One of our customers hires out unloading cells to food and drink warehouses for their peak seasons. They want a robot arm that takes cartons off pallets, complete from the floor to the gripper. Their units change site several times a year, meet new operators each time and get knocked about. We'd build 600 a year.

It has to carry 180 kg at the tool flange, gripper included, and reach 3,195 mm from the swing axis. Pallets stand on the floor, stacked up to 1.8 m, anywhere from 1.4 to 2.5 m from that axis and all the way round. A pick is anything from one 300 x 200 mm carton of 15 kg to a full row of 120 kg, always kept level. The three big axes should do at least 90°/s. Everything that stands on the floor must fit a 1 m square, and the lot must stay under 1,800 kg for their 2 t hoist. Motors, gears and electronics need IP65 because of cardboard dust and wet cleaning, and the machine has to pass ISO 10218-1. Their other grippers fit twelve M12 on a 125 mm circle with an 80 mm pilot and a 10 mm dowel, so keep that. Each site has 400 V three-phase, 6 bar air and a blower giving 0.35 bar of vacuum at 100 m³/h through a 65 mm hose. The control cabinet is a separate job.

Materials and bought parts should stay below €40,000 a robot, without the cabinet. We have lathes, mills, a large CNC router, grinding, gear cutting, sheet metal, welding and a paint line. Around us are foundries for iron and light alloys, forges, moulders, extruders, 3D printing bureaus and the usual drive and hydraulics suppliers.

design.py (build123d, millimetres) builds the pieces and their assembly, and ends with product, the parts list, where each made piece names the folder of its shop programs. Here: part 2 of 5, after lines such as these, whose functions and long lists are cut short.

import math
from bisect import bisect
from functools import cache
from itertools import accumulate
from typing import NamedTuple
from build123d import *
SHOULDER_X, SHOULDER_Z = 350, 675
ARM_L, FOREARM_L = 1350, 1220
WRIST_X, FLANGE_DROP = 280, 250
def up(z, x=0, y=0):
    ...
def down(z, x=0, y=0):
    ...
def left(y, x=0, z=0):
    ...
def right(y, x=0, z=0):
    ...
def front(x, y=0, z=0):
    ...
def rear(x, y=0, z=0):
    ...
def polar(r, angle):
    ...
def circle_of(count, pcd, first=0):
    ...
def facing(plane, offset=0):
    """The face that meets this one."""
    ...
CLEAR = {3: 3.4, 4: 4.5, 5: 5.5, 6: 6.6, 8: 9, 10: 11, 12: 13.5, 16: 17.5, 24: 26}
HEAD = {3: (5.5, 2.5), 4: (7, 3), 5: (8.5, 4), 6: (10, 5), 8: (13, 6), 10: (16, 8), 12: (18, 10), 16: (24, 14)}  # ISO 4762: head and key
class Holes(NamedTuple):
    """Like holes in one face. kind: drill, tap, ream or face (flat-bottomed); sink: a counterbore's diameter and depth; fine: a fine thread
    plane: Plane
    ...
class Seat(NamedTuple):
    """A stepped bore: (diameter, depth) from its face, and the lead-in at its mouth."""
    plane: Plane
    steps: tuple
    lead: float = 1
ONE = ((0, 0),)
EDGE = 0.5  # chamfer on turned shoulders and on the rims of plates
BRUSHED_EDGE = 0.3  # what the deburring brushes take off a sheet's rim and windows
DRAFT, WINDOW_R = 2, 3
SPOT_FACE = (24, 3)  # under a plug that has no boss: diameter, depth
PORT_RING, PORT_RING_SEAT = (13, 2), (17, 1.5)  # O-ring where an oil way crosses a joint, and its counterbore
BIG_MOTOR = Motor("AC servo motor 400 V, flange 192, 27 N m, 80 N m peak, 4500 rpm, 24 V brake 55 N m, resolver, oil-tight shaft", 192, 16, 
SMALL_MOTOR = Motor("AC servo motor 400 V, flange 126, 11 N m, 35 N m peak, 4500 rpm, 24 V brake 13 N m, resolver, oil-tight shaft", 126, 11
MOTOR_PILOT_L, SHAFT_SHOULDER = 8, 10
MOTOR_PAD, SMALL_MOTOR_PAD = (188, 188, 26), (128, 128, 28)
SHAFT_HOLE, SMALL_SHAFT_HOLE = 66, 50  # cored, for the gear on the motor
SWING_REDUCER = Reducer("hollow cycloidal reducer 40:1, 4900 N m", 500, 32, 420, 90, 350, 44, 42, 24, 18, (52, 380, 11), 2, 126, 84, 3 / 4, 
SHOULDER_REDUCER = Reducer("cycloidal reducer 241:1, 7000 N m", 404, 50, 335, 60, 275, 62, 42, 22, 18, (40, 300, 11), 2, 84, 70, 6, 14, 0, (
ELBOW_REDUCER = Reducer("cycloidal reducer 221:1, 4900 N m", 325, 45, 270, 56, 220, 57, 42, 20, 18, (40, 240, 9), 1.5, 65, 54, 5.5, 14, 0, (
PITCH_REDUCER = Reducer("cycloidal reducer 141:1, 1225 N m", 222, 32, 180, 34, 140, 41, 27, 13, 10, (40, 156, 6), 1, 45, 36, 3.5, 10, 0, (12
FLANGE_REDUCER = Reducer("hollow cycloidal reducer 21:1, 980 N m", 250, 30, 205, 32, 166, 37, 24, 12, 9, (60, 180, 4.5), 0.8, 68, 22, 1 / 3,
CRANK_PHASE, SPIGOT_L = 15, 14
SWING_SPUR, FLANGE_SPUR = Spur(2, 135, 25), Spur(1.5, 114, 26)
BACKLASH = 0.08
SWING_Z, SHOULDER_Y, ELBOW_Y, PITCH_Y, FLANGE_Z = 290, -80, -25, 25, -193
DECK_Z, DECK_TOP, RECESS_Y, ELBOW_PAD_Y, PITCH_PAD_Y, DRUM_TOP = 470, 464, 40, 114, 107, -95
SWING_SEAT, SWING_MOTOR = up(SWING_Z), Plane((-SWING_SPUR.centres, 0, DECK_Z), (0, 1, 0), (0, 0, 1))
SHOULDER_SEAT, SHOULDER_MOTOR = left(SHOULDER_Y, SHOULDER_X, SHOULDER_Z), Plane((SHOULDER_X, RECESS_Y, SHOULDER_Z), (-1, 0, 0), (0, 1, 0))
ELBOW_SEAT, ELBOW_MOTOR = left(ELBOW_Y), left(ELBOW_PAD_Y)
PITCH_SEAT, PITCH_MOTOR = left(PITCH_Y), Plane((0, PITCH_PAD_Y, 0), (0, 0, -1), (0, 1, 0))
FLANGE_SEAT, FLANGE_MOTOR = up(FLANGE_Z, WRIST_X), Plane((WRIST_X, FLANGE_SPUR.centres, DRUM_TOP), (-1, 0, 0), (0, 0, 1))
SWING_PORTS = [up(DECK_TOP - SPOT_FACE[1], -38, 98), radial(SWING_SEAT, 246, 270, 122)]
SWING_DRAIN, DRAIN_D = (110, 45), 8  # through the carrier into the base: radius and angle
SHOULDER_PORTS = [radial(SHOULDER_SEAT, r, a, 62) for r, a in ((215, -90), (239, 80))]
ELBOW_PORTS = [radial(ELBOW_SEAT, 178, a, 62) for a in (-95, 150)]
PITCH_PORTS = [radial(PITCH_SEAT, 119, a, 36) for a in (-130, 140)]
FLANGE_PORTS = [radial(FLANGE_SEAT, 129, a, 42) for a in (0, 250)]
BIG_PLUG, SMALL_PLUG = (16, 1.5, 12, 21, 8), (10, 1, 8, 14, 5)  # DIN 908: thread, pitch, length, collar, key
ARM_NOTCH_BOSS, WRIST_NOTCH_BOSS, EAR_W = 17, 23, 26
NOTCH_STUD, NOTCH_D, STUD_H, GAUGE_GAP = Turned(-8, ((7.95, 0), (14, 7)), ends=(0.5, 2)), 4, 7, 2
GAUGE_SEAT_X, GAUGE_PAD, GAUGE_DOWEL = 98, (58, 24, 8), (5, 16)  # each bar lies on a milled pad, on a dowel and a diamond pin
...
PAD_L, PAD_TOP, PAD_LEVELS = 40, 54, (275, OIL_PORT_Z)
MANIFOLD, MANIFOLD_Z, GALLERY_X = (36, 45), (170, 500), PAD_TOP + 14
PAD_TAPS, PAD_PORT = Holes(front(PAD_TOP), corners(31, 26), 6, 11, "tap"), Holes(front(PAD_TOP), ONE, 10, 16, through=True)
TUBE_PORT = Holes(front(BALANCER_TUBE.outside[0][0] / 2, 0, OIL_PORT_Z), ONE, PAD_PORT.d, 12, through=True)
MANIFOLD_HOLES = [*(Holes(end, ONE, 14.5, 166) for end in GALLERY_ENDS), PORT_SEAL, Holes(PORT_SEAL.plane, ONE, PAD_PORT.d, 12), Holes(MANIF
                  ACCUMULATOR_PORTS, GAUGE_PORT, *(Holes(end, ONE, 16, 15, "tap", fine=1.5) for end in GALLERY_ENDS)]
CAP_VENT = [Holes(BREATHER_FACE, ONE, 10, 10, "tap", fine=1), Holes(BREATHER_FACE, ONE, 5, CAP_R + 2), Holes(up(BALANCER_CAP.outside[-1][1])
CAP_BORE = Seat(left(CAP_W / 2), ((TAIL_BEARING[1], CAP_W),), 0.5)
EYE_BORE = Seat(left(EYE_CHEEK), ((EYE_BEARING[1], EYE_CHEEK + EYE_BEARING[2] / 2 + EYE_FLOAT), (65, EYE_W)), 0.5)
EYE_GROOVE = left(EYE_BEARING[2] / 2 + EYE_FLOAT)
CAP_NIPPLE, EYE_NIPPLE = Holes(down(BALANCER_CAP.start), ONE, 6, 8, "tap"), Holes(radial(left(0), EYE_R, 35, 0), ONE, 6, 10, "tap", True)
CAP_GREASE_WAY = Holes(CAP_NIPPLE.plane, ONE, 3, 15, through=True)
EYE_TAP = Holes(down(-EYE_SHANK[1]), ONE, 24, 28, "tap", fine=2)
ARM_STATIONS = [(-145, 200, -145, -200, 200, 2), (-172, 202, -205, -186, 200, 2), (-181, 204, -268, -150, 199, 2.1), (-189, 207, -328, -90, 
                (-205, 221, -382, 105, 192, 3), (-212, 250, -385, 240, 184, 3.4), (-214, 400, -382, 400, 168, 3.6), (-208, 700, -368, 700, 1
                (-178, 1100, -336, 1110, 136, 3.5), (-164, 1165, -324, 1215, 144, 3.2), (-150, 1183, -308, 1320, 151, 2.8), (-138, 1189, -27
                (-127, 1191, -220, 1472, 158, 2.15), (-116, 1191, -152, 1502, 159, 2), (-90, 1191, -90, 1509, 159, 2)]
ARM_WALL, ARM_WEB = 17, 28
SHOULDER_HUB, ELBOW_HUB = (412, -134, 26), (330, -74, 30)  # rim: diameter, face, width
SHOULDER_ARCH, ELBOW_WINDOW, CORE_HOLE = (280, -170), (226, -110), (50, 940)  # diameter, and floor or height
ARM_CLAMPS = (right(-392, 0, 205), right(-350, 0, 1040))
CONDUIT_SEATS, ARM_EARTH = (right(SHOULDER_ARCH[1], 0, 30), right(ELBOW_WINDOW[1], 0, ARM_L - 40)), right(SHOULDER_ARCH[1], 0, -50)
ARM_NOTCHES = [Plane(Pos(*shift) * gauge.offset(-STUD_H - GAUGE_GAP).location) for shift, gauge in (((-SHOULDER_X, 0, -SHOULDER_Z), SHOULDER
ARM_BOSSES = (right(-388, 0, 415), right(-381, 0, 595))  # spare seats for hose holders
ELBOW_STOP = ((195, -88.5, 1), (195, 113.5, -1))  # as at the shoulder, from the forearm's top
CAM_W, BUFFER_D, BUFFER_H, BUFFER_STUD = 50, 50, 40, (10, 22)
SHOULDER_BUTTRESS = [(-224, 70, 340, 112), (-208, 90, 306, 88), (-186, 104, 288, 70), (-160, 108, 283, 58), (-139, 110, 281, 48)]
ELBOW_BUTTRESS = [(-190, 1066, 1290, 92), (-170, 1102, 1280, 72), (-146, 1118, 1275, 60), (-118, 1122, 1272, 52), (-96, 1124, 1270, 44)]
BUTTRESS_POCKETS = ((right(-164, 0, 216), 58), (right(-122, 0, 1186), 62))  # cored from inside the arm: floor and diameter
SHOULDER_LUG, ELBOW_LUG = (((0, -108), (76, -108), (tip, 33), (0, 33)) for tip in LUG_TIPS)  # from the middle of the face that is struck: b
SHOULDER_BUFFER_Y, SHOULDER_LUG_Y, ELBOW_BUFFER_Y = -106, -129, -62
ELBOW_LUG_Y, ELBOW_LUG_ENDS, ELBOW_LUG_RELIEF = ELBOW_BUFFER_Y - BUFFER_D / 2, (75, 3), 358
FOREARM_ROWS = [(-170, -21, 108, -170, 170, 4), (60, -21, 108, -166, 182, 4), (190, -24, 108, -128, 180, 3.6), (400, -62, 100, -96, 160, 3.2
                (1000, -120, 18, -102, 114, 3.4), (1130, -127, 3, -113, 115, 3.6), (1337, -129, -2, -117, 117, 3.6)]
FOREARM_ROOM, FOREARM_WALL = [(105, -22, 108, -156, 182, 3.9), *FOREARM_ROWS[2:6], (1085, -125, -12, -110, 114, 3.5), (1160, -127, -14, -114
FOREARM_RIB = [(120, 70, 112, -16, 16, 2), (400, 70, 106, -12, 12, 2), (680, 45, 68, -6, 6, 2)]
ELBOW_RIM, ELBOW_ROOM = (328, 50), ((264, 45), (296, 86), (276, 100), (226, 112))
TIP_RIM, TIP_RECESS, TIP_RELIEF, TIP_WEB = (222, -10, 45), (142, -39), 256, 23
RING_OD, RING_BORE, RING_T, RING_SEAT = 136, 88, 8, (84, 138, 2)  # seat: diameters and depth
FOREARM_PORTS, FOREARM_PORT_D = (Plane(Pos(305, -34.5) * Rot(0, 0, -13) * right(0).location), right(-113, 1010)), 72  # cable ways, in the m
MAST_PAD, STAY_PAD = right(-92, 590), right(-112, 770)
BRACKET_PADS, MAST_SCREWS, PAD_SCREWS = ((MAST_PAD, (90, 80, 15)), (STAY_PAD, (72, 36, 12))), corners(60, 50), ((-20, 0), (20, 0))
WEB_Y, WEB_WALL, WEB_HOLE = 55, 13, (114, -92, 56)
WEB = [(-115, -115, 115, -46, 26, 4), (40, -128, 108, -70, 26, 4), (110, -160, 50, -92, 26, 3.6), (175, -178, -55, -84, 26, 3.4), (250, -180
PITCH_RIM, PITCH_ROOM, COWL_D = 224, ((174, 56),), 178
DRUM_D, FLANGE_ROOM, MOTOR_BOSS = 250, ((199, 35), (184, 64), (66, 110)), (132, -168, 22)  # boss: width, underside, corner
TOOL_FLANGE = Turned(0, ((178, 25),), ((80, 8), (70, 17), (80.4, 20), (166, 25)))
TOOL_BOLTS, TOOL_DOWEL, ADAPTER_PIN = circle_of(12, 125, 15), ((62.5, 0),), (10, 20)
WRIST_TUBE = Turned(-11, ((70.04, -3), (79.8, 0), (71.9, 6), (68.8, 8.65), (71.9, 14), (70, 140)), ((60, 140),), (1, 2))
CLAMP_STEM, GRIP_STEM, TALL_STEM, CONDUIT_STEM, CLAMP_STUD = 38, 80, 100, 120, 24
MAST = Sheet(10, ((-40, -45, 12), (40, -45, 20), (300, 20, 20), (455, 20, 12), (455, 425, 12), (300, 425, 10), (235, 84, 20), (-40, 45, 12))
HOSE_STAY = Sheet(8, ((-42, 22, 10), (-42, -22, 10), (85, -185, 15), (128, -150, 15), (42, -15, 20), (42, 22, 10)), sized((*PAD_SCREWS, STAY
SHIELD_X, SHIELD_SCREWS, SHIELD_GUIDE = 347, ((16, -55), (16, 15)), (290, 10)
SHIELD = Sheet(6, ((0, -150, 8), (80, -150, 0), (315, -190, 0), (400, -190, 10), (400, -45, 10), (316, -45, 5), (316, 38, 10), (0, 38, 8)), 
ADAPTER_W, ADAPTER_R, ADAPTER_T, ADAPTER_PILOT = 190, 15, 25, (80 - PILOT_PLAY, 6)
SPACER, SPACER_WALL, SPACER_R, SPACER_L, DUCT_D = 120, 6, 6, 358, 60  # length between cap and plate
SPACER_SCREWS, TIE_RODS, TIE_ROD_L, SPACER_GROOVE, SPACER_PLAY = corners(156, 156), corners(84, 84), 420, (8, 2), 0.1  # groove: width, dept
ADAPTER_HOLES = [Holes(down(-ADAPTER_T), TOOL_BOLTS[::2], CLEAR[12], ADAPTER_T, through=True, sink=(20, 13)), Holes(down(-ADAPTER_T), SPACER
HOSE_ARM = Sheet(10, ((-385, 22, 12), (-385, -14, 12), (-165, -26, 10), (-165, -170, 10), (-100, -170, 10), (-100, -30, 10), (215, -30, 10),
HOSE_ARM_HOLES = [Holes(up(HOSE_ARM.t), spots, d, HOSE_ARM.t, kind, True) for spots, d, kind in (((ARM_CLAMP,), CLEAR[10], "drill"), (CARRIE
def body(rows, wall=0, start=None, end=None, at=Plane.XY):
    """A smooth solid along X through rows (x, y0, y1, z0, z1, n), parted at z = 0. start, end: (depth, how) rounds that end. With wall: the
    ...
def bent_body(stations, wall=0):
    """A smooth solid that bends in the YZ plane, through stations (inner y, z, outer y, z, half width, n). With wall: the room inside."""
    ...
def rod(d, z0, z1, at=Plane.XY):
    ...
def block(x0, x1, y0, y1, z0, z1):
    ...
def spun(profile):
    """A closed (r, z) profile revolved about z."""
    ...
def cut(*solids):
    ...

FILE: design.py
def drill(*patterns):
    """Cuts hole patterns into the part in hand, with drill points, counterbores and chamfered mouths."""
    for h in patterns:
        (pilot, deep), r = h.pilot, h.d / 2
        if h.sink:
            profile = [(0, 0), (h.sink[0] / 2, 0), (h.sink[0] / 2, -h.sink[1]), (r, -h.sink[1])]
        else:
            profile = [(0, 0), (r, 0)] if h.kind in ("drill", "face") else [(0, 0), (r + 0.3, 0), (r, -0.3)]
        profile.append((r, -h.depth))
        if deep > h.depth:
            profile += [(pilot / 2, -h.depth), (pilot / 2, -deep)]
        tool = spun([*profile, (0, -deep - (0 if h.through or h.kind == "face" else 0.3 * pilot))])
        cut(*(h.plane.location * Pos(*spot) * tool for spot in h.spots))


def bored(seat):
    profile, z = [(0, 0)], 0
    for d, depth in seat.steps:
        profile += [(d / 2 + seat.lead, 0), (d / 2, -seat.lead)] if seat.lead and not z else [(d / 2, z)]
        profile.append((d / 2, z := -depth))
    return seat.plane.location * spun([*profile, (0, z)])


def gear_room(seat, steps):
    """The cored room behind a reducer's seat, open through the machining stock."""
    return bored(Seat(facing(seat, -10), tuple((d, depth + 10) for d, depth in steps), 0))


def is_groove(steps, k, sign):
    return 0 < k < len(steps) - 1 and steps[k][1] - steps[k - 1][1] <= 8 and all(sign * steps[k][0] < sign * steps[j][0] for j in (k - 1, k + 1))


def contour(start, steps, sign, ends, leads=()):
    """(r, z) along the outside (sign 1) or the bore (-1), with a chamfer or a seal's lead-in on every free corner."""
    points = [(steps[0][0] / 2 - sign * ends[0], start), (steps[0][0] / 2, start + ends[0])]
    cones = {d: [(d / 2, z - length), (mouth / 2, z)] for d, mouth, length in leads for size, z in steps if size == d}
    for k, ((a, z), (b, _)) in enumerate(zip(steps, steps[1:])):
        if a in cones:
            points += dict.fromkeys([*cones[a], (b / 2, z)])
        elif is_groove(steps, k, sign) or is_groove(steps, k + 1, sign):
            points += [(a / 2, z), (b / 2, z)]
        elif sign * b > sign * a:
            points += [(a / 2, z), (b / 2 - sign * EDGE, z), (b / 2, z + EDGE)]
        else:
            points += [(a / 2, z - EDGE), (a / 2 - sign * EDGE, z), (b / 2, z)]
    d, z = steps[-1]
    return points + cones.get(d, [(d / 2, z - ends[1]), (d / 2 - sign * ends[1], z)])


def turned(t):
    inside = contour(t.start, t.inside, -1, (EDGE, EDGE), t.leads) if t.inside else [(0, t.start), (0, t.outside[-1][1])]
    with BuildPart() as part:
        with BuildSketch(Plane.XZ):
            Polygon(*contour(t.start, t.outside, 1, t.ends, t.leads), *inside[::-1], align=None)
        revolve(axis=Axis.Z)
    return part.part


def blank(sheet):
    """The outline of a sheet with its holes and windows."""
    with BuildSketch() as flat:
        with BuildLine():
            Polyline(*(p[:2] for p in sheet.outline), close=True)
        make_face()
        for x, y, r in sheet.outline:
            if r:
                fillet(flat.vertices().sort_by_distance((x, y, 0))[0], r)
        for d in sorted({h[2] for h in sheet.holes}):
            with Locations(*(h[:2] for h in sheet.holes if h[2] == d)):
                Circle(d / 2, mode=Mode.SUBTRACT)
        for x, y, w, h in sheet.windows:
            with Locations((x, y)):
                RectangleRounded(w, h, WINDOW_R, mode=Mode.SUBTRACT)
    return flat.sketch.face()


def setback(sheet, angle):
    """From a bend's corner on the underside to where its radius begins."""
    return (sheet.radius + sheet.t * (angle > 0)) * math.tan(math.radians(abs(angle) / 2))


def panel(sheet, k):
    """Where the flat's coordinates lie after the first k bends."""
    place = Location()
    for x, angle in sheet.bends[:k]:
        place = place * Pos(x, 0, 0) * Rot(0, -angle, 0) * Pos(-x, 0, 0)
    return place


def folded(sheet, edge=0):
    plate = Solid.extrude(blank(sheet), (0, 0, sheet.t))
    if edge:
        plate = plate.chamfer(edge, None, [e for e in plate.faces().filter_by(Plane.XY).edges() if not e.is_closed])
    with BuildPart() as part:
        begin = -2000
        for k, (x, angle) in enumerate(sheet.bends):
            end = x - setback(sheet, angle)
            flange = (plate & block(begin, end, -2000, 2000, -1, 100)).solid()
            hinge = Axis((end, 0, sheet.t + sheet.radius), (0, -1, 0)) if angle > 0 else Axis((end, 0, -sheet.radius), (0, 1, 0))
            add([panel(sheet, k) * flange, panel(sheet, k) * Solid.revolve(flange.faces().sort_by(Axis.X)[-1], abs(angle), hinge)])
            begin = x + setback(sheet, angle)
        add(panel(sheet, len(sheet.bends)) * (plate & block(begin, 2000, -2000, 2000, -1, 100)).solid())
    return part.part


def rim(part, side):
    """The outer edges of the lowest (0) or the highest (-1) face."""
    return part.faces().sort_by(Axis.Z)[side].outer_wire().edges()


def box_tube(w, h, wall, r, z0, z1):
    with BuildPart() as tube:
        with BuildSketch(up(z0)):
            RectangleRounded(w, h, r)
            if r > wall:
                RectangleRounded(w - 2 * wall, h - 2 * wall, r - wall, mode=Mode.SUBTRACT)
            else:
                Rectangle(w - 2 * wall, h - 2 * wall, mode=Mode.SUBTRACT)
        extrude(amount=z1 - z0)
    return tube.part


def pad(plane, w, h, r, z0, z1):
    """A boss with round corners, square to a plane."""
    with BuildPart() as boss:
        with BuildSketch(plane.offset(z0)):
            RectangleRounded(w, h, r)
        extrude(amount=z1 - z0)
    return boss.part


def hexagon(across, z0, z1):
    return Solid.extrude(Face(Wire.make_polygon([(*p, z0) for p in circle_of(6, across / math.cos(math.pi / 6))])), (0, 0, z1 - z0))


def tooth_gaps(module, teeth, width):
    """What the hob takes from a gear blank: 20 degree involutes, a tooth centred on +x."""
    pitch, pressure = module * teeth / 2, math.radians(20)
    base, root, tip = pitch * math.cos(pressure), pitch - 1.25 * module, pitch + 1.1 * module

    def half(r):
        roll = math.acos(min(base / r, 1))
        return math.degrees((math.pi * module / 2 - BACKLASH) / (2 * pitch) + math.tan(pressure) - pressure - math.tan(roll) + roll)

    edges = []
    for k in range(teeth):
        rise, fall = ([polar(r, 360 * k / teeth + side * half(r)) for r in (root, pitch, tip)[::-side]] for side in (-1, 1))
        edges += [Edge.make_three_point_arc(*rise), Edge.make_line(rise[2], fall[0]), Edge.make_three_point_arc(*fall), Edge.make_line(fall[2], polar(root, 360 * (k + 1) / teeth - half(root)))]
    return Solid.extrude(Face(Wire.make_circle(tip + module), [Wire(edges)]), (0, 0, width))


def splined(spline, z0, z1, play=0):
    minor, major, width = spline
    with BuildPart() as shaft:
        with BuildSketch(up(z0)):
            Circle((minor - play) / 2)
            for angle in (0, 60, 120):
                Rectangle(major - 4 * play, width - play, rotation=angle)
        extrude(amount=z1 - z0)
    return shaft.part


# The faces and holes by which the links take the bought drives.
def case_seat(seat, r):
    return Seat(facing(seat), ((r.spigot, SPIGOT_L + 2),))


def case_spots(r):
    count, _, pcd, _ = r.case_bolts
    return circle_of(count, pcd, 180 / count)


def case_grip(r):
    return r.flange - r.case_bolts[1] - 1


def case_taps(seat, r):
    return Holes(facing(seat), case_spots(r), r.case_bolts[1], r.case_bolts[3] - case_grip(r) + 3, "tap")


def output_seat(seat, r, depth, *further):
    """The recess that centres a link on a reducer's carrier."""
    return Seat(seat.offset(depth - r.out), ((r.carrier, depth), *((d, depth + z) for d, z in further)))


def output_holes(seat, r, back, sink=2):
    """Screw holes from the back of a link's flange, and the dowel hole in its face."""
    count, d, pcd, _ = r.out_bolts
    dowel, *spots = circle_of(count, pcd)
    return [Holes(facing(seat, -r.out - back), tuple(spots), CLEAR[d], back, through=True, sink=(HEAD[d][0] + 2, sink) if sink else ()), Holes(seat.offset(-r.out), (dowel,), r.dowel, r.dowel + 1, "ream")]


def relief_d(r):
    return round(0.75 * r.out_bolts[2])


def relief(seat, r):
    """A link bears on the carrier only round the screws."""
    return rod(relief_d(r), -r.out - 5, -r.out + 6, seat)


def clamping_holes(seat, r, back):
    """By these the casting is held for machining."""
    return Holes(seat.offset(-r.out - 5), circle_of(4, relief_d(r) - 26, 45), 9, back - 5, through=True)


def motor_seat(face, m, *further):
    return Seat(face, ((m.pilot, MOTOR_PILOT_L + 1), *further))


def motor_taps(face, m):
    return Holes(face, circle_of(4, m.pcd, 45), m.screw, m.screw + 10, "tap")


def boss_d(plug):
    return plug[3] + 9


def port_bosses(ports, plug, stock):
    return [rod(boss_d(plug), -16, stock, port) for port in ports]


def spot_face(face):
    return Holes(face.offset(SPOT_FACE[1]), ONE, *SPOT_FACE, "face")


def port_holes(ports, plug, wall):
    d, pitch, length = plug[:3]
    return [h for port in ports for h in (Holes(port, ONE, d, length + 3, "tap", fine=pitch), Holes(port, ONE, d / 2, wall, through=True))]


def screw_bosses(face, m):
    """Inside a gear room; they keep the motor's screw holes out of the oil."""
    return [rod(2.5 * m.screw, -3 * m.screw, 0, Plane(face.location * Pos(*spot))) for spot in motor_taps(face, m).spots]


def datum_bore(seat, floor, d, wall):
    """Cut with the reducer's seat; the set-up for the motor's pilot is clocked from it."""
    return Seat(facing(seat, floor - 1), ((d + 6, wall + 1),), 0)


def stud_hole(face):
    return Holes(face, ONE, 8, 9, "ream")


def gauge_seat(face):
    return Plane(face.location * Pos(GAUGE_SEAT_X, 0))


def gauge_pad(face, stock):
    return pad(gauge_seat(face), *GAUGE_PAD, -16, stock)


def gauge_holes(face):
    d, length = GAUGE_DOWEL
    return [Holes(face, GAUGE_SCREWS, 6, 13, "tap"), Holes(face, GAUGE_DOWELS, d, length - GAUGE_BAR.t + 1, "ream")]


def lug_middle(end):
    """A stop lug's thickest place, from its axis."""
    r, angle, way = end
    return (Rot(0, angle, 0) * Pos(way * (CAM_W / 2 + BUFFER_H + 25), 0, r - 22)).position


def stop_lug(axis, stop, end, outline, hub_d, y0, ring_y, y1):
    """The anvil at one end of an axis' range. Its face lies flat on the buffer; its back slopes down into the housing; beyond the ring it clears the hub."""
    (r, angle, way), face = stop[end], CAM_W / 2 + BUFFER_H
    side = Plane(Pos(*axis) * Rot(0, angle, 0) * right(y1).location)
    with BuildPart() as lug:
        with BuildSketch(side) as plan:
            Polygon(*[(way * (face + u), r + v) for u, v in outline][::way], align=None)
            fillet(plan.vertices().group_by(Axis.Y)[-1], 8)
        extrude(amount=y1 - ring_y)
        with BuildSketch(side.offset(y1 - ring_y)) as overhang:
            add(plan.sketch_local)
            Circle(hub_d / 2, mode=Mode.SUBTRACT)
            fillet(overhang.vertices().sort_by(Axis.Y)[0], 4)
        extrude(amount=ring_y - y0, dir=side.z_dir)
    return lug.part


# ---------------------------------------------------------------- stand
def make_stand_top():
    with BuildPart() as top:
        add(folded(STAND_TOP))
        chamfer(rim(top, 0), STAND_EDGE)
        chamfer(rim(top, -1), STAND_SKIM + STAND_EDGE)
        with BuildSketch(STAND_SEAT):
            with PolarLocations(STAND_SEAT_R, 4, 45):
                Rectangle(STAND_W / 3, 1.5 * STAND_SEAT_R, align=(Align.MIN, Align.CENTER))
        extrude(amount=STAND_SKIM, mode=Mode.SUBTRACT)
        drill(HATCH_TAPS, *STAND_TOP_HOLES)
    return top.part


@cache
def make_stand_leg():
    return box_tube(LEG, LEG, TUBE_WALL, TUBE_R, 0, LEG_L)


@cache
def make_stand_rail():
    with BuildPart() as rail:
        add(box_tube(RAIL, RAIL, TUBE_WALL, TUBE_R, 0, RAIL_L))
        drill(RAIL_VENT)
    return rail.part


@cache
def make_stand_foot():
    return folded(STAND_FOOT)


def make_stand_hatch():
    return folded(STAND_HATCH)


def make_round_pin():
    return turned(LOCATING_PIN)


def make_flat_pin():
    with BuildPart() as pin:
        add(turned(LOCATING_PIN))
        with Locations((PIN_FLATS / 2 + 5, 0, FLAT_FOOT), (-PIN_FLATS / 2 - 5, 0, FLAT_FOOT)):
            Box(10, 30, 30, align=(Align.CENTER, Align.CENTER, Align.MIN), mode=Mode.SUBTRACT)
    return pin.part


# ---------------------------------------------------------------- base
# Each casting has a skin, which takes the machining stock, cored rooms, and machined seats and holes. The patterns' small fillets are left out
BASE_SEAT = output_seat(SWING_SEAT, SWING_REDUCER, 8, (112.4, 4), (100, 32))
BASE_OUTPUT = output_holes(SWING_SEAT, SWING_REDUCER, 32)
BASE_BOLT_HOLES = Holes(up(BASE_FLANGE_Z), FOOT_BOLTS, CLEAR[24], BASE_FLANGE_Z, through=True, sink=(48, 2))
DRAIN_PORT, DRAIN_SEAL = down(BASE_CEILING + SPOT_FACE[1], *polar(*SWING_DRAIN)), Holes(up(SWING_Z - SWING_REDUCER.out, *polar(*SWING_DRAIN)), ONE, *PORT_RING_SEAT, "face")
BASE_HOLES = [Holes(up(BASE_FLANGE_Z), FOOT_PINS, 20, BASE_FLANGE_Z, "ream", True), Holes(up(BASE_H), STOP_SCREWS, 16, 30, "tap"), Holes(up(BASE_H), STOP_DOWELS, STOP_DOWEL[0], STOP_DOWEL_IN + 1, "ream"),
              Holes(PANEL, PANEL_SCREWS, 6, 15, "tap"), Holes(ROOF_SEAT, ONE, 10, CLAMP_STUD + 3, "tap"), DRAIN_SEAL, spot_face(DRAIN_PORT), *port_holes([DRAIN_PORT], BIG_PLUG, 30)]


def bell(curve, rise=0):
    with BuildPart() as part:
        with BuildSketch(Plane.XZ) as half:
            with BuildLine():
                Spline(*curve)
                r, z = curve[-1]
                Polyline((r, z), *([(r - rise / 20, z + rise)] if rise else []), (0, z + rise), (0, curve[0][1]), curve[0])
            make_face()
            if curve is BELL_ROOM:
                fillet(half.vertices().sort_by_distance((r, z, 0))[0], 15)
        revolve(axis=Axis.Z)
    return part.part


def base_skin(stock=0):
    with BuildPart() as skin:
        with BuildSketch(up(SOLE_Z)) as foot:
            Rectangle(BASE_W, BASE_W)
            Circle(BASE_CORNER_D / 2, mode=Mode.INTERSECT)
            with PolarLocations(BASE_SCALLOP[1], 4):
                Circle(BASE_SCALLOP[0], mode=Mode.SUBTRACT)
            fillet(foot.vertices(), 60)
        extrude(amount=BASE_FLANGE_Z - SOLE_Z, taper=DRAFT)
        add(bell(BELL, stock))
        with BuildSketch(up(SOLE_Z)):
            with PolarLocations(SOLE_PAD[0], 4, 45):
                SlotOverall(*SOLE_PAD[1:], rotation=90)
        extrude(amount=-SOLE_Z - stock, taper=DRAFT)
        for x, top in ((HOUSING_X - stock, HOUSING_H), (-STOP_PAD_R, BASE_H + stock)):  # connector housing, and the stop's pad on it
            with BuildSketch(rear(x, 0, SOLE_Z)):
                Trapezoid(HOUSING_W + 16, top - SOLE_Z, 90 - DRAFT, align=(Align.CENTER, Align.MIN))
            extrude(amount=x + 120)
        for (r, below, above, top), count, first in ((BELL_RIB, 2, 90), (FOOT_SWELL, 4, 45)):
            rib = Solid.make_cone(below, above, top - BELL[0][1], up(BELL[0][1]))
            rib = rib.fillet(0.9 * above, [rib.edges().sort_by(Axis.Z)[-1]])
            add([Rot(0, 0, first + 360 * k / count) * Pos(-r, 0) * rib for k in range(count)])
    return skin.part


def base_rooms():
    return [bell(BELL_ROOM), pad(PANEL, *HOUSING_WINDOW[:2], 15, -30, 20), pad(rear(HOUSING_X, 0, HOUSING_ROOM[2]), *HOUSING_ROOM[:2], 20, -270, -24), rod(BASE_EYE, BASE_CEILING - 5, BASE_H + 10)]


def make_base():
    with BuildPart() as base:
        add(base_skin())
        cut(*base_rooms())
        cut(bored(BASE_SEAT))
        drill(*BASE_OUTPUT, BASE_BOLT_HOLES, *BASE_HOLES)
    return base.part


def stop_sector(inner=CHANNEL_R, outer=STOP_PAD_R, arc=STOP_ARC):
    with BuildSketch() as sector:
        Circle(outer)
        Circle(inner, mode=Mode.SUBTRACT)
        Polygon((0, 0), polar(600, 180 - arc), polar(600, 180 + arc), align=None, mode=Mode.INTERSECT)
        fillet(sector.vertices(), 8)
    return sector.sketch.face()


def wedge_face():
    """The inner and the outer edge of a wedge's striking face, with the slider in the middle of its travel."""
    return [Vector(-STOP_R - x, STOP_SLEEVE[2] / 2 + SLIDER_T + x * math.tan(math.radians(SLIDER_WEDGE))) for x in (-SLIDER_W / 2, SLIDER_W / 2)]


def groove_corners():
    inner, outer = (p.rotate(Axis.Z, -STOP_TRAVEL) for p in wedge_face())
    play = (outer - inner).normalized() * STOP_PLAY
    return [(p.X, side * p.Y) for side in (1, -1) for p in (inner - play, outer + play)[::side]]


def stop_groove():
    inner, outer = math.hypot(STOP_R - SLIDER_W / 2, STOP_SLEEVE[2] / 2), wedge_face()[1].length
    a, b, c, d = map(Vector, groove_corners())
    with BuildSketch() as groove:
        Circle(outer + STOP_PLAY)
        Circle(inner - STOP_PLAY, mode=Mode.SUBTRACT)
        Polygon(2 * a - b, 6 * b - 5 * a, 6 * c - 5 * d, 2 * d - c, align=None, mode=Mode.INTERSECT)
    return groove.sketch.face()


def groove_reliefs():
    """They free the wedges' edges, so that the faces bear; the outer wall, which guides, stays whole."""
    a, b, c, d = map(Vector, groove_corners())
    spots = (a, d, *(outer + (inner - outer).normalized() * (GROOVE_RELIEF / 2 - 0.1) for inner, outer in ((a, b), (d, c))))
    return Holes(up(CHANNEL_H - DOG_WAY), tuple((p.X, p.Y) for p in spots), GROOVE_RELIEF, GROOVE_H - DOG_WAY, "face")


@cache
def make_stop_channel():
    with BuildPart() as channel:
        extrude(stop_sector(), CHANNEL_H, dir=(0, 0, 1))
        cut(rod(2 * STOP_WALL_R, CHANNEL_H - DOG_WAY, CHANNEL_H))
        extrude(Pos(0, 0, CHANNEL_H) * stop_groove(), GROOVE_H, dir=(0, 0, -1), mode=Mode.SUBTRACT)
        drill(groove_reliefs(), CHANNEL_HOLES, CHANNEL_DOWELS)
    return channel.part


def make_stop_cover():
    channel = make_stop_channel()
    with BuildPart() as cover:
        add(channel)
        chamfer(rim(cover, 0), EDGE)
        drill(COVER_SINKS, SWING_GAUGE)
    return cover.part


@cache
def make_stop_slider():
    with BuildPart() as slider:
        Box(SLIDER_W, SLIDER_H, 2 * SLIDER_T, align=(Align.CENTER, Align.CENTER, Align.MIN))
        split(bisect_by=up(SLIDER_T).rotated((0, SLIDER_WEDGE, 0)), keep=Keep.BOTTOM)
    return slider.part


def make_stop_sleeve():
    d, wall, length = STOP_SLEEVE
    with BuildPart() as sleeve:
        Cylinder(d / 2, length)
        Hole(d / 2 - wall)
        drill(SLEEVE_VENT)
    return sleeve.part


def make_connector_plate():
    with BuildPart() as plate:
        add(folded(CONNECTOR_PLATE, BRUSHED_EDGE))
        drill(*CONNECTOR_PLATE_HOLES)
    return plate.part


def make_connector_gasket():
    return folded(PANEL_GASKET)


def make_swing_tube():
    return turned(SWING_TUBE)


# ---------------------------------------------------------------- column
COLUMN_HUB = Seat(facing(SWING_SEAT, SWING_ROOM[1][1]), ((SWING_BEARING[1], 18 + END_PLAY), (128, 19), (SWING_SEAL[1], 32), (106, 36)))
SWING_MOTOR_SEAT, SHOULDER_MOTOR_SEAT = motor_seat(SWING_MOTOR, BIG_MOTOR), motor_seat(SHOULDER_MOTOR, BIG_MOTOR)
TAIL_PIN_SEAT = Seat(right(PIN_FACE_Y, *TAIL_PIN), (PIN_SEAT,))
SHOULDER_DATUM = datum_bore(SHOULDER_SEAT, SHOULDER_ROOM[1][1], SHAFT_HOLE, 28)
COLUMN_SEATS = [case_seat(SWING_SEAT, SWING_REDUCER), case_seat(SHOULDER_SEAT, SHOULDER_REDUCER), COLUMN_HUB, SWING_MOTOR_SEAT, SHOULDER_MOTOR_SEAT, TAIL_PIN_SEAT, SHOULDER_DATUM]
COLUMN_HOLES = [case_taps(SWING_SEAT, SWING_REDUCER)._replace(depth=NOTCH[1] - SWING_Z, through=True), case_taps(SHOULDER_SEAT, SHOULDER_REDUCER), motor_taps(SWING_MOTOR, BIG_MOTOR), motor_taps(SHOULDER_MOTOR, BIG_MOTOR),
                spot_face(SWING_PORTS[0]), *port_holes(SWING_PORTS + SHOULDER_PORTS, BIG_PLUG, 56), Holes(up(BOX_AT[2]), BOX_FEET, 8, 17, "tap"), Holes(up(DECK_TOP), (COLUMN_EARTH,), 8, 19, "tap"),
                stud_hole(SWING_NOTCH), *gauge_holes(SHOULDER_GAUGE), *WELL_TAPS, Holes(DRUM_SEAT, ONE, 10, CLAMP_STUD + 3, "tap"), *(Holes(face, ONE, 16, 22, "tap") for face in LOAD_SEATS),
                *(Holes(face, ONE, 20, 31, "tap") for face in LIFTING_SEATS), Holes(TAIL_PIN_SEAT.plane.offset(-PIN_SEAT[1]), ONE, 16, 32, "tap")]


def recess(grow, floor):
    """The pear-shaped pocket round the shoulder motor, with draft."""
    (cx, cz), wires = RECESS[1], []
    dx, dz = cx - SHOULDER_X, cz - SHOULDER_Z
    way, open_ = math.degrees(math.atan2(dz, dx)), math.degrees(math.acos((RECESS[0] - RECESS[2]) / math.hypot(dx, dz)))
    for y, more in ((floor, grow), (floor + 240, grow + 8)):
        big = [Vector(SHOULDER_X + u, y, SHOULDER_Z + v) for u, v in (polar(RECESS[0] + more, way + a) for a in (open_, 180, -open_))]
        small = [Vector(cx + u, y, cz + v) for u, v in (polar(RECESS[2] + more, way + a) for a in (-open_, 0, open_))]
        wires.append(Wire([Edge.make_three_point_arc(*big), Edge.make_line(big[2], small[0]), Edge.make_three_point_arc(*small), Edge.make_line(small[2], big[0])]))
    return Solid.make_loft(wires, ruled=True)


def column_bosses():
    """Those that reach into the well: for the box, the eyebolts and the harness."""
    return [*(rod(26, BOX_AT[2] - 45, BOX_AT[2], up(0, *foot)) for foot in BOX_FEET), *(rod(LIFTING_BOSS_D, -50, 0, face) for face in LIFTING_SEATS), *(rod(WELL_BOSS[0], -WELL_BOSS[1], 0, face) for face in WELL_SEATS)]


def column_skin(stock=0):
    with BuildPart() as skin:
        add(body(CHEEK, at=Plane.XZ))
        add(block(-600, 600, SHOULDER_Y + 4, 300, CHEEK_FOOT, 900), mode=Mode.INTERSECT)
        add(body(TAIL, at=Plane.XZ))
        with BuildSketch(Plane.XZ) as drum:
            Polygon(*((r, z - stock * (z == SWING_Z)) for r, z in DRUM), align=None)
            fillet([v for v in drum.vertices() if v.X > 1 and v.Y > SWING_Z], 14)
        revolve(axis=Axis.Z)
        add(rod(SHOULDER_REDUCER.od + 2, -stock, 10, SHOULDER_SEAT))
        cut(recess(0, RECESS_Y - 4), rod(LUG_SCOOP[0], 0, RING_R, LUG_SCOOP[1]))
        add(pad(SHOULDER_MOTOR, *MOTOR_PAD, -10, stock))
        add(pad(SWING_MOTOR, 204, 232, 30, -48, DECK_TOP - DECK_Z))
        add(pad(SWING_MOTOR, *MOTOR_PAD, -10, stock))
        add(rod(TAIL_BOSS_D, -78, stock, TAIL_PIN_SEAT.plane))
        middle, slant, outline = TAIL_POCKET
        with BuildSketch(Plane(Pos(*middle) * Rot(0, 0, slant) * right(0).location)) as pocket:
            Polygon(*outline[::-1], align=None)
            fillet(pocket.vertices(), 9)
        floor = pocket.sketch.face().outer_wire()
        cut(Solid.make_loft([floor, Pos(0, 40) * floor.offset_2d(4)], ruled=True))
        with BuildSketch(up(DOG[2])) as dog:
            flank = (*DOG_ROOT, (DOG[0], DOG[1] / 2))
            Polygon(*((x, -y) for x, y in flank), *flank[::-1], align=None)
            fillet(dog.vertices().group_by(Axis.X)[1], 20)
            fillet(dog.vertices().group_by(Axis.X)[-1], 8)
        extrude(dog.sketch, DOG[3] - DOG[2])
        add(block(DOG[0] - 10, DOG[0] + stock, -DOG_SEAT / 2, DOG_SEAT / 2, *DOG[2:]))
        add([stop_lug((SHOULDER_X, 0, SHOULDER_Z), SHOULDER_STOP, end, SHOULDER_LUG, SHOULDER_REDUCER.od + 8, SHOULDER_LUG_Y, SHOULDER_Y, -18) for end in (0, 1)])
        add([*column_bosses(), rod(WELL_BOSS[0], -20, 0, DRUM_SEAT)])
        add([*port_bosses(SWING_PORTS[1:] + SHOULDER_PORTS, BIG_PLUG, stock), gauge_pad(SHOULDER_GAUGE, stock)])
        add([Solid.make_cone(21, 17, 28, face.offset(-28)) for face in LOAD_SEATS])
    return skin.part


def column_rooms(stock=0):
    with BuildPart() as hollow:  # inside the cheek
        add(body(CHEEK[:7], COLUMN_WALL, at=Plane.XZ))
        add(block(-60, 340, SHOULDER_Y + 24, 300, 402, 760), mode=Mode.INTERSECT)
        cut(rod(SHOULDER_ROOM[1][0] + 30, 0, 113, SHOULDER_SEAT), rod(SWING_ROOM[1][0] + 44, SWING_Z, DECK_TOP + 4))
        cut(recess(14, RECESS_Y - 22), *column_bosses())
    with BuildPart() as well:  # round the swing motor, open to the top and under the tail
        with BuildSketch(up(DECK_TOP)) as plan:
            Polygon(*WELL[::-1], align=None)
            fillet(plan.vertices(), 25)
        extrude(amount=330)
        cut(pad(SWING_MOTOR, *MOTOR_PAD, -10, stock), rod(136, DECK_TOP - 1, DECK_Z), *column_bosses())
    notch = pad(front(NOTCH[3], 0, (NOTCH[1] + NOTCH[2]) / 2), NOTCH[0], NOTCH[2] - NOTCH[1], 6, 0, 45)
    count = SWING_REDUCER.case_bolts[0]
    return [well.part, hollow.part, rod(RECESS_WINDOW[2], 60, 200, front(0, *RECESS_WINDOW[:2])),
            gear_room(SWING_SEAT, SWING_ROOM), rod(SHAFT_HOLE, -45, 10, SWING_MOTOR), gear_room(SHOULDER_SEAT, (*SHOULDER_ROOM, (SHAFT_HOLE, 135))) - screw_bosses(SHOULDER_MOTOR, BIG_MOTOR),
            Compound([Rot(0, 0, 360 * (k + 0.5) / count) * notch for k in range(count)])]

def make_column():
    with BuildPart() as column:
        add(column_skin())
        for room in column_rooms():
            cut(room)
        cut(*map(bored, COLUMN_SEATS))
        drill(*COLUMN_HOLES)
    return column.part


def spur_gear(blank_, spur, width, holes):
    with BuildPart() as gear:
        add(turned(blank_))
        cut(tooth_gaps(spur.module, spur.wheel, width))
        drill(holes)
    return gear.part


def spur_pinion(blank_, spur, width, motor):
    with BuildPart() as pinion:
        add(turned(blank_))
        cut(tooth_gaps(spur.module, spur.pinion, width))
        cut(splined(motor.spline, 0, blank_.outside[-1][1]))
    return pinion.part


def make_swing_gear():
    return spur_gear(SWING_GEAR, SWING_SPUR, SWING_GEAR_W, SWING_GEAR_HOLES)


def make_swing_pinion():
    return spur_pinion(SWING_PINION, SWING_SPUR, SWING_PINION_W, BIG_MOTOR)


def make_box_floor():
    with BuildPart() as floor:
        add(folded(BOX_FLOOR))
        drill(*BOX_FLOOR_HOLES)
    return floor.part


def make_box_wall():
    with BuildPart() as wall:
        add(box_tube(BOX_L, BOX_W, BOX_WALL, BOX_R, 0, BOX_H))
        drill(BOX_GLANDS)
    return wall.part


def make_box_lid():
    return folded(BOX_LID)


def make_box_gasket():
    return folded(BOX_GASKET)


def make_converter_board():
    with BuildPart() as board:
        with BuildSketch():
            Rectangle(BOARD_L, BOARD_W)
            with Locations(*BOARD_HOLES):
                Circle(1.6, mode=Mode.SUBTRACT)
        extrude(amount=BOARD_T)
    return board.part


# ---------------------------------------------------------------- balancer
def make_balancer_tube():
    with BuildPart() as tube:
        add(turned(BALANCER_TUBE))
        drill(TUBE_PORT)
    return tube.part


def make_balancer_cap():
    with BuildPart() as cap:
        add(turned(BALANCER_CAP))
        cut(block(-50, 50, CAP_W / 2, 50, -50, CAP_FLAT_END), block(-50, 50, -50, -CAP_W / 2, -50, CAP_FLAT_END))
        cut(bored(CAP_BORE))
        drill(*CAP_VENT, CAP_NIPPLE, CAP_GREASE_WAY)
    return cap.part


def make_balancer_gland():
    with BuildPart() as gland:
        add(turned(BALANCER_GLAND))
        drill(GLAND_HOLES)
    return gland.part


def make_balancer_piston():
    with BuildPart() as piston:
        add(turned(BALANCER_PISTON))
        drill(PISTON_HOLES, PISTON_LOCK)
    return piston.part


def make_balancer_rod():
    across, z0, z1 = ROD_FLATS
    with BuildPart() as shaft:
        add(turned(BALANCER_ROD))
        cut(block(across / 2, across, -across, across, z0, z1), block(-across, -across / 2, -across, across, z0, z1))
    return shaft.part


def pad_outline(stock=0):
    with BuildSketch() as outline:
        Rectangle(PAD_TOP + stock, MANIFOLD[1], align=(Align.MIN, Align.CENTER))
        Circle(BALANCER_TUBE.outside[0][0] / 2, mode=Mode.SUBTRACT)
    return outline.sketch.face()


@cache
def make_balancer_pad():
    with BuildPart() as saddle:
        extrude(pad_outline(), PAD_L / 2, both=True)
        drill(PAD_PORT, PAD_TAPS)
    return saddle.part


def eye_outline():
    with BuildSketch() as outline:
        Circle(EYE_R)
        Rectangle(*EYE_SHANK, align=(Align.CENTER, Align.MIN))
        fillet([v for v in outline.vertices() if 1 < v.Y < EYE_R], 20)
    return outline.sketch.face()


def make_balancer_eye():
    with BuildPart() as eye:
        extrude(left(EYE_CHEEK) * eye_outline(), EYE_W, dir=(0, -1, 0))
        cut(bored(EYE_BORE), rod(EYE_CIRCLIP[0], 0, EYE_CIRCLIP[2] + CIRCLIP_PLAY, EYE_GROOVE))
        drill(EYE_TAP, EYE_LOCK, EYE_NIPPLE)
    return eye.part


def make_balancer_manifold():
    with BuildPart() as manifold:
        with BuildSketch(up(MANIFOLD_Z[0], PAD_TOP + MANIFOLD[0] / 2)):
            Rectangle(*MANIFOLD)
        extrude(amount=MANIFOLD_Z[1] - MANIFOLD_Z[0])
        drill(*MANIFOLD_HOLES)
    return manifold.part


def make_balancer_pin():
    return turned(BALANCER_PIN)


def make_eye_pin():
    return turned(EYE_PIN)


@cache
def make_pin_washer():
    return turned(PIN_WASHER)


# ---------------------------------------------------------------- lower arm
ARM_SHOULDER, ARM_ELBOW = left(SHOULDER_Y), left(ELBOW_Y, 0, ARM_L)
LUG_SEAT = Seat(right(PIN_FACE_Y, *LUG_PIN), TAIL_PIN_SEAT.steps)
LUG_TAP = Holes(LUG_SEAT.plane.offset(-PIN_SEAT[1]), ONE, 16, LUG_T - PIN_SEAT[1], "tap", True)
ARM_SEATS = [output_seat(ARM_SHOULDER, SHOULDER_REDUCER, 8), output_seat(ARM_ELBOW, ELBOW_REDUCER, 8), LUG_SEAT]
SHOULDER_OUTPUT, ELBOW_OUTPUT = output_holes(ARM_SHOULDER, SHOULDER_REDUCER, ARM_WEB), output_holes(ARM_ELBOW, ELBOW_REDUCER, ARM_WEB)
ARM_CLAMPING = [clamping_holes(ARM_SHOULDER, SHOULDER_REDUCER, ARM_WEB), clamping_holes(ARM_ELBOW, ELBOW_REDUCER, ARM_WEB)]
SHOULDER_BUFFERS = (front(CAM_W / 2, SHOULDER_BUFFER_Y, SHOULDER_STOP[0][0]), rear(-CAM_W / 2, SHOULDER_BUFFER_Y, SHOULDER_STOP[0][0]))
ELBOW_BUFFERS = (front(CAM_W / 2, ELBOW_BUFFER_Y, ARM_L - ELBOW_STOP[0][0]), rear(-CAM_W / 2, ELBOW_BUFFER_Y, ARM_L - ELBOW_STOP[0][0]))
ARM_HOLES = [*(Holes(face, ONE, BUFFER_STUD[0], CAM_W / 2 + 1, "tap") for face in SHOULDER_BUFFERS + ELBOW_BUFFERS), *(Holes(face, ONE, 10, 28, "tap", True) for face in ARM_CLAMPS + CONDUIT_SEATS),
             Holes(ARM_EARTH, ONE, 8, ARM_WEB - 5, "tap", True), *(Holes(face, ONE, 8, 12, "tap") for face in ARM_BOSSES), *map(stud_hole, ARM_NOTCHES)]


def lower_arm_skin(stock=0):
    with BuildPart() as skin:
        add(bent_body(ARM_STATIONS))
        for (d, face, width), z in ((SHOULDER_HUB, 0), (ELBOW_HUB, ARM_L)):
            add(right(face, 0, z).location * spun([(0, -stock), (d / 2, -stock), (d / 2, width - 6), (d / 2 - 16, width + 6), (0, width + 6)]))
        with BuildSketch(right(PIN_FACE_Y + LUG_T)):  # the balancer's lug
            with Locations(Pos(*LUG_PIN) * Rot(0, 0, math.degrees(math.atan2(-LUG_PIN[1], -LUG_PIN[0])))):
                Circle(LUG_R)
                Polygon(polar(LUG_R, 120), polar(LUG_R, -120), (90, -104), (90, 104), align=None)
        extrude(amount=LUG_T - 4)
        add(rod(LUG_BOSS_D, -20, stock, LUG_SEAT.plane))
        add(pad(left(0, 0, SHOULDER_STOP[0][0]), CAM_W, 66, 8, -225, SHOULDER_BUFFER_Y + BUFFER_D / 2))  # cams that carry the buffers
        add(pad(left(0, 0, ARM_L - ELBOW_STOP[0][0]), CAM_W, 55, 4, -185, ELBOW_BUFFER_Y + BUFFER_D / 2))
        add(pad(left(0, 0, ARM_L - ELBOW_HUB[0] / 2), CAM_W - 2, 30, 4, -110, ELBOW_HUB[1] - 2))
        for rows in (SHOULDER_BUTTRESS, ELBOW_BUTTRESS):
            add(body([(y, low, high, -half, half, 2.8) for y, low, high, half in rows], at=Plane.YZ))
        add([rod(36, -18, 0, face) for face in ARM_CLAMPS])
        add([Solid.make_cone(19, 12, 14, face.offset(-14)) for face in ARM_BOSSES])
        add([rod(ARM_NOTCH_BOSS, -10, stock, face) for face in ARM_NOTCHES])
    return skin.part


def lower_arm_rooms():
    return [bent_body(ARM_STATIONS[1:-1], ARM_WALL), rod(SHOULDER_ARCH[0], 0, 260, right(SHOULDER_ARCH[1])), rod(ELBOW_WINDOW[0], 0, 260, right(ELBOW_WINDOW[1], 0, ARM_L)), rod(CORE_HOLE[0], -260, -160, left(0, 0, CORE_HOLE[1])),
            relief(ARM_SHOULDER, SHOULDER_REDUCER), relief(ARM_ELBOW, ELBOW_REDUCER), *(floor.location * spun([(0, 0), (d / 2 - 8, 0), (d / 2, 8), (d / 2 + 8, 85), (0, 85)]) for floor, d in BUTTRESS_POCKETS)]


def make_lower_arm():
    with BuildPart() as arm:
        add(lower_arm_skin())
        for room in lower_arm_rooms()[::-1]:
            cut(room)
        cut(*map(bored, ARM_SEATS))
        drill(*SHOULDER_OUTPUT, *ELBOW_OUTPUT, *ARM_HOLES, LUG_TAP, *ARM_CLAMPING)
    return arm.part


# ---------------------------------------------------------------- forearm
FOREARM_TIP, GAUGE_EAR = left(PITCH_Y, FOREARM_L), Plane(Pos(FOREARM_L, 0) * PITCH_GAUGE.location)
FOREARM_SEATS = [case_seat(ELBOW_SEAT, ELBOW_REDUCER), output_seat(FOREARM_TIP, PITCH_REDUCER, 6), motor_seat(ELBOW_MOTOR, BIG_MOTOR), datum_bore(ELBOW_SEAT, ELBOW_ROOM[-1][1], SHAFT_HOLE, 24)]
PITCH_OUTPUT = output_holes(FOREARM_TIP, PITCH_REDUCER, TIP_WEB - RING_SEAT[2], 0)
LUG_HOLES = [lug_middle(end) for end in ELBOW_STOP]
FOREARM_CLAMPING = [clamping_holes(FOREARM_TIP, PITCH_REDUCER, TIP_WEB), Holes(right(ELBOW_LUG_Y), tuple((p.X, p.Z) for p in LUG_HOLES), 9, 196, through=True)]
FOREARM_HOLES = [case_taps(ELBOW_SEAT, ELBOW_REDUCER), motor_taps(ELBOW_MOTOR, BIG_MOTOR), *port_holes(ELBOW_PORTS, BIG_PLUG, 33), *(Holes(face, spots, 10, 32, "tap", True) for face, spots in ((MAST_PAD, MAST_SCREWS), (STAY_PAD, PAD_SCREWS))),
                 *gauge_holes(ELBOW_GAUGE), GAUGE_BAR_TAP._replace(plane=GAUGE_EAR.offset(GAUGE_BAR.t))]


def elbow_lugs():
    return [stop_lug((0, 0, 0), ELBOW_STOP, end, ELBOW_LUG, ELBOW_LUG_RELIEF, ELBOW_LUG_Y, ELBOW_Y, y) for end, y in enumerate(ELBOW_LUG_ENDS)]


def forearm_skin(stock=0):
    with BuildPart() as skin:
        add(body(FOREARM_ROWS, start=(-FOREARM_ROWS[0][0], "y"), end=(FOREARM_ROWS[-1][0] - FOREARM_L, "y")))
        add(body(FOREARM_RIB))
        cut(rod(TIP_RELIEF, -3, 60, left(TIP_RIM[1], FOREARM_L)))
        add(rod(TIP_RIM[0], -stock, TIP_RIM[2], right(TIP_RIM[1], FOREARM_L)))
        add(rod(ELBOW_RIM[0], -stock, ELBOW_RIM[1], ELBOW_SEAT))
        add(pad(ELBOW_MOTOR, *MOTOR_PAD, -40, stock))
        add(elbow_lugs())  # the first is the horn behind the elbow
        add([pad(face, *size, -22, stock) for face, size in BRACKET_PADS])
        add([*port_bosses(ELBOW_PORTS, BIG_PLUG, stock), gauge_pad(ELBOW_GAUGE, stock)])
        add(pad(Plane(GAUGE_EAR.location * Pos(-15, 0)), 50, EAR_W, 8, -stock, GAUGE_BAR.t + stock))  # the ear for the cartridge of axis 5, and its root
        add(GAUGE_EAR.location * block(-44, -EAR_W / 2, -EAR_W / 2, EAR_W / 2, -3, GAUGE_BAR.t + 3))
    return skin.part


def forearm_rooms():
    with BuildPart() as beam:
        add(body(FOREARM_ROOM, FOREARM_WALL))
        cut(rod(ELBOW_ROOM[1][0] + 2 * FOREARM_WALL, 0, 150, ELBOW_SEAT), rod(TIP_RECESS[0] + 2 * FOREARM_WALL, 0, 150, right(0, FOREARM_L)), elbow_lugs()[1])
    return [beam.part, *(rod(FOREARM_PORT_D, -45, 50, port) for port in FOREARM_PORTS),
            gear_room(ELBOW_SEAT, (*ELBOW_ROOM, (SHAFT_HOLE, 150))) - screw_bosses(ELBOW_MOTOR, BIG_MOTOR), rod(TIP_RECESS[0], 0, 110, right(TIP_RECESS[1], FOREARM_L)), relief(FOREARM_TIP, PITCH_REDUCER)]


def make_forearm():
    with BuildPart() as forearm:
        add(forearm_skin())
        for room in forearm_rooms()[::-1]:
            cut(room)
        cut(*map(bored, FOREARM_SEATS), PITCH_OUTPUT[0].plane.location * make_ring(*RING_SEAT))
        drill(*PITCH_OUTPUT, *FOREARM_HOLES, *FOREARM_CLAMPING)
    return forearm.part


def pressure_ring_outline():
    with BuildSketch() as outline:
        Circle(RING_OD / 2)
        Circle(RING_BORE / 2, mode=Mode.SUBTRACT)
        with Locations(*PITCH_OUTPUT[0].spots):
            Circle(PITCH_OUTPUT[0].d / 2, mode=Mode.SUBTRACT)
    return outline.sketch.face()


def make_pressure_ring():
    with BuildPart() as ring:
        extrude(pressure_ring_outline(), RING_T, dir=(0, 0, 1))
    return ring.part


# ---------------------------------------------------------------- wrist
PITCH_NOTCH = PITCH_GAUGE.offset(-STUD_H - GAUGE_GAP)
FLANGE_NOTCH = Plane(Pos(-WRIST_X, 0, FLANGE_DROP) * FLANGE_GAUGE.offset(-FLANGE_NOSE - STUD_H - GAUGE_GAP).location)
WRIST_HUB = Seat(facing(FLANGE_SEAT, FLANGE_ROOM[1][1]), ((FLANGE_BEARING[1], 11 + END_PLAY), (93, 12), (FLANGE_SEAL[1], 23), (74, 34)))
WRIST_SEATS = [case_seat(PITCH_SEAT, PITCH_REDUCER), case_seat(FLANGE_SEAT, FLANGE_REDUCER), WRIST_HUB, motor_seat(PITCH_MOTOR, SMALL_MOTOR), motor_seat(FLANGE_MOTOR, SMALL_MOTOR),
               datum_bore(PITCH_SEAT, PITCH_ROOM[0][1], SMALL_SHAFT_HOLE, 30)]
WRIST_HOLES = [case_taps(PITCH_SEAT, PITCH_REDUCER), case_taps(FLANGE_SEAT, FLANGE_REDUCER), motor_taps(PITCH_MOTOR, SMALL_MOTOR), motor_taps(FLANGE_MOTOR, SMALL_MOTOR), Holes(up(DRUM_TOP, SHIELD_X), SHIELD_SCREWS, 8, 18, "tap"),
               stud_hole(PITCH_NOTCH), *gauge_holes(FLANGE_GAUGE)]
WRIST_PORT_HOLES = [*port_holes(PITCH_PORTS, SMALL_PLUG, 34), *port_holes(FLANGE_PORTS, SMALL_PLUG, 39)]
TOOL_SEAT = up(FLANGE_DROP + FLANGE_Z)
TOOL_FLANGE_HOLES = [*output_holes(TOOL_SEAT, FLANGE_REDUCER, 20, 9), Holes(down(0), TOOL_BOLTS, 12, 20, "tap", True), Holes(down(0), TOOL_DOWEL, 10, 10, "ream"), stud_hole(FLANGE_NOTCH)]


def wrist_skin(stock=0):
    with BuildPart() as skin:
        add(body(WEB, start=(-WEB[0][0], "z"), at=right(WEB_Y)))
        add(PITCH_SEAT.location * spun([(0, -stock), (PITCH_RIM / 2, -stock), (PITCH_RIM / 2, 50), (PITCH_RIM / 2 - 14, 72), (0, 72)]))
        cut(rod(COWL_D, -3, 80, PITCH_MOTOR))
        add(pad(PITCH_MOTOR, *SMALL_MOTOR_PAD, -20, stock))
        add(rod(DRUM_D, -stock, DRUM_TOP - FLANGE_Z, FLANGE_SEAT))
        cut(block(WRIST_X - 72, 500, -200, 200, DRUM_TOP, 0))
        add(pad(FLANGE_MOTOR, MOTOR_BOSS[0], MOTOR_BOSS[0], MOTOR_BOSS[2], MOTOR_BOSS[1] - DRUM_TOP, stock))
        add([*port_bosses(PITCH_PORTS + FLANGE_PORTS, SMALL_PLUG, stock), rod(WRIST_NOTCH_BOSS, -16, stock, PITCH_NOTCH), gauge_pad(FLANGE_GAUGE, stock)])
    return skin.part


def wrist_rooms():
    with BuildPart() as hollow:  # inside the web
        add(body(WEB[1:], WEB_WALL, at=right(WEB_Y)))
        add(block(76, 210, 0, 200, -200, 100), mode=Mode.INTERSECT)
        cut(rod(COWL_D + 2 * WEB_WALL, 0, 150, PITCH_SEAT), rod(PITCH_RIM - 2, 0, 33, PITCH_SEAT), rod(FLANGE_ROOM[0][0] + 20, 0, FLANGE_ROOM[1][1] + WEB_WALL, FLANGE_SEAT))
    return [hollow.part, gear_room(PITCH_SEAT, (*PITCH_ROOM, (SMALL_SHAFT_HOLE, 95))), gear_room(FLANGE_SEAT, FLANGE_ROOM), rod(SMALL_SHAFT_HOLE, -66, 10, FLANGE_MOTOR), rod(WEB_HOLE[2], 10, 170, left(0, *WEB_HOLE[:2]))]


def make_wrist_housing():
    with BuildPart() as wrist:
        add(wrist_skin())
        for room in wrist_rooms():
            cut(room)
        cut(*map(bored, WRIST_SEATS))
        drill(*WRIST_HOLES, *WRIST_PORT_HOLES)
    return wrist.part


def make_flange_gear():
    return spur_gear(FLANGE_GEAR, FLANGE_SPUR, FLANGE_GEAR_W, FLANGE_GEAR_HOLES)


def make_flange_pinion():
    return spur_pinion(FLANGE_PINION, FLANGE_SPUR, FLANGE_PINION_W, SMALL_MOTOR)


def make_wrist_tube():
    return turned(WRIST_TUBE)


def make_tool_flange():
    with BuildPart() as flange:
        add(turned(TOOL_FLANGE))
        drill(*TOOL_FLANGE_HOLES)
    return flange.part


# ---------------------------------------------------------------- zeroing
@cache
def make_gauge_bar():
    with BuildPart() as bar:
        add(folded(GAUGE_BAR))
        drill(*GAUGE_BAR_HOLES)
    return bar.part


@cache
def make_notch_stud():
    with BuildPart() as stud:
        add(turned(NOTCH_STUD))
        cut(Solid.make_cone(NOTCH_D / 2, 0, NOTCH_D / 2, down(STUD_H)))
    return stud.part


# ---------------------------------------------------------------- hose brackets
def make_hose_mast():
    return folded(MAST, BRUSHED_EDGE)


def make_hose_stay():
    return folded(HOSE_STAY)


def make_wrist_shield():
    return folded(SHIELD)


def make_hose_arm():
    with BuildPart() as arm:
        add(folded(HOSE_ARM))
        chamfer(rim(arm, 0) + rim(arm, -1), EDGE)
        drill(*HOSE_ARM_HOLES)
    return arm.part


# ---------------------------------------------------------------- gripper
def make_gripper_adapter():  # mates with the robot's flange
    with BuildPart() as adapter:
        with BuildSketch():
            RectangleRounded(ADAPTER_W, ADAPTER_W, ADAPTER_R)
        extrude(amount=-ADAPTER_T)
        Cylinder(ADAPTER_PILOT[0] / 2, ADAPTER_PILOT[1], align=(Align.CENTER, Align.CENTER, Align.MIN))
        chamfer(adapter.edges().group_by(Axis.Z)[-1], 1)
        drill(*ADAPTER_HOLES)
    return adapter.part


def spacer_groove():
    across = SPACER + 2 * SPACER_PLAY
    with BuildSketch() as groove:
        RectangleRounded(across, across, SPACER_R + SPACER_PLAY)
        Rectangle(across - 2 * SPACER_GROOVE[0], across - 2 * SPACER_GROOVE[0], mode=Mode.SUBTRACT)
    return groove.sketch.face()
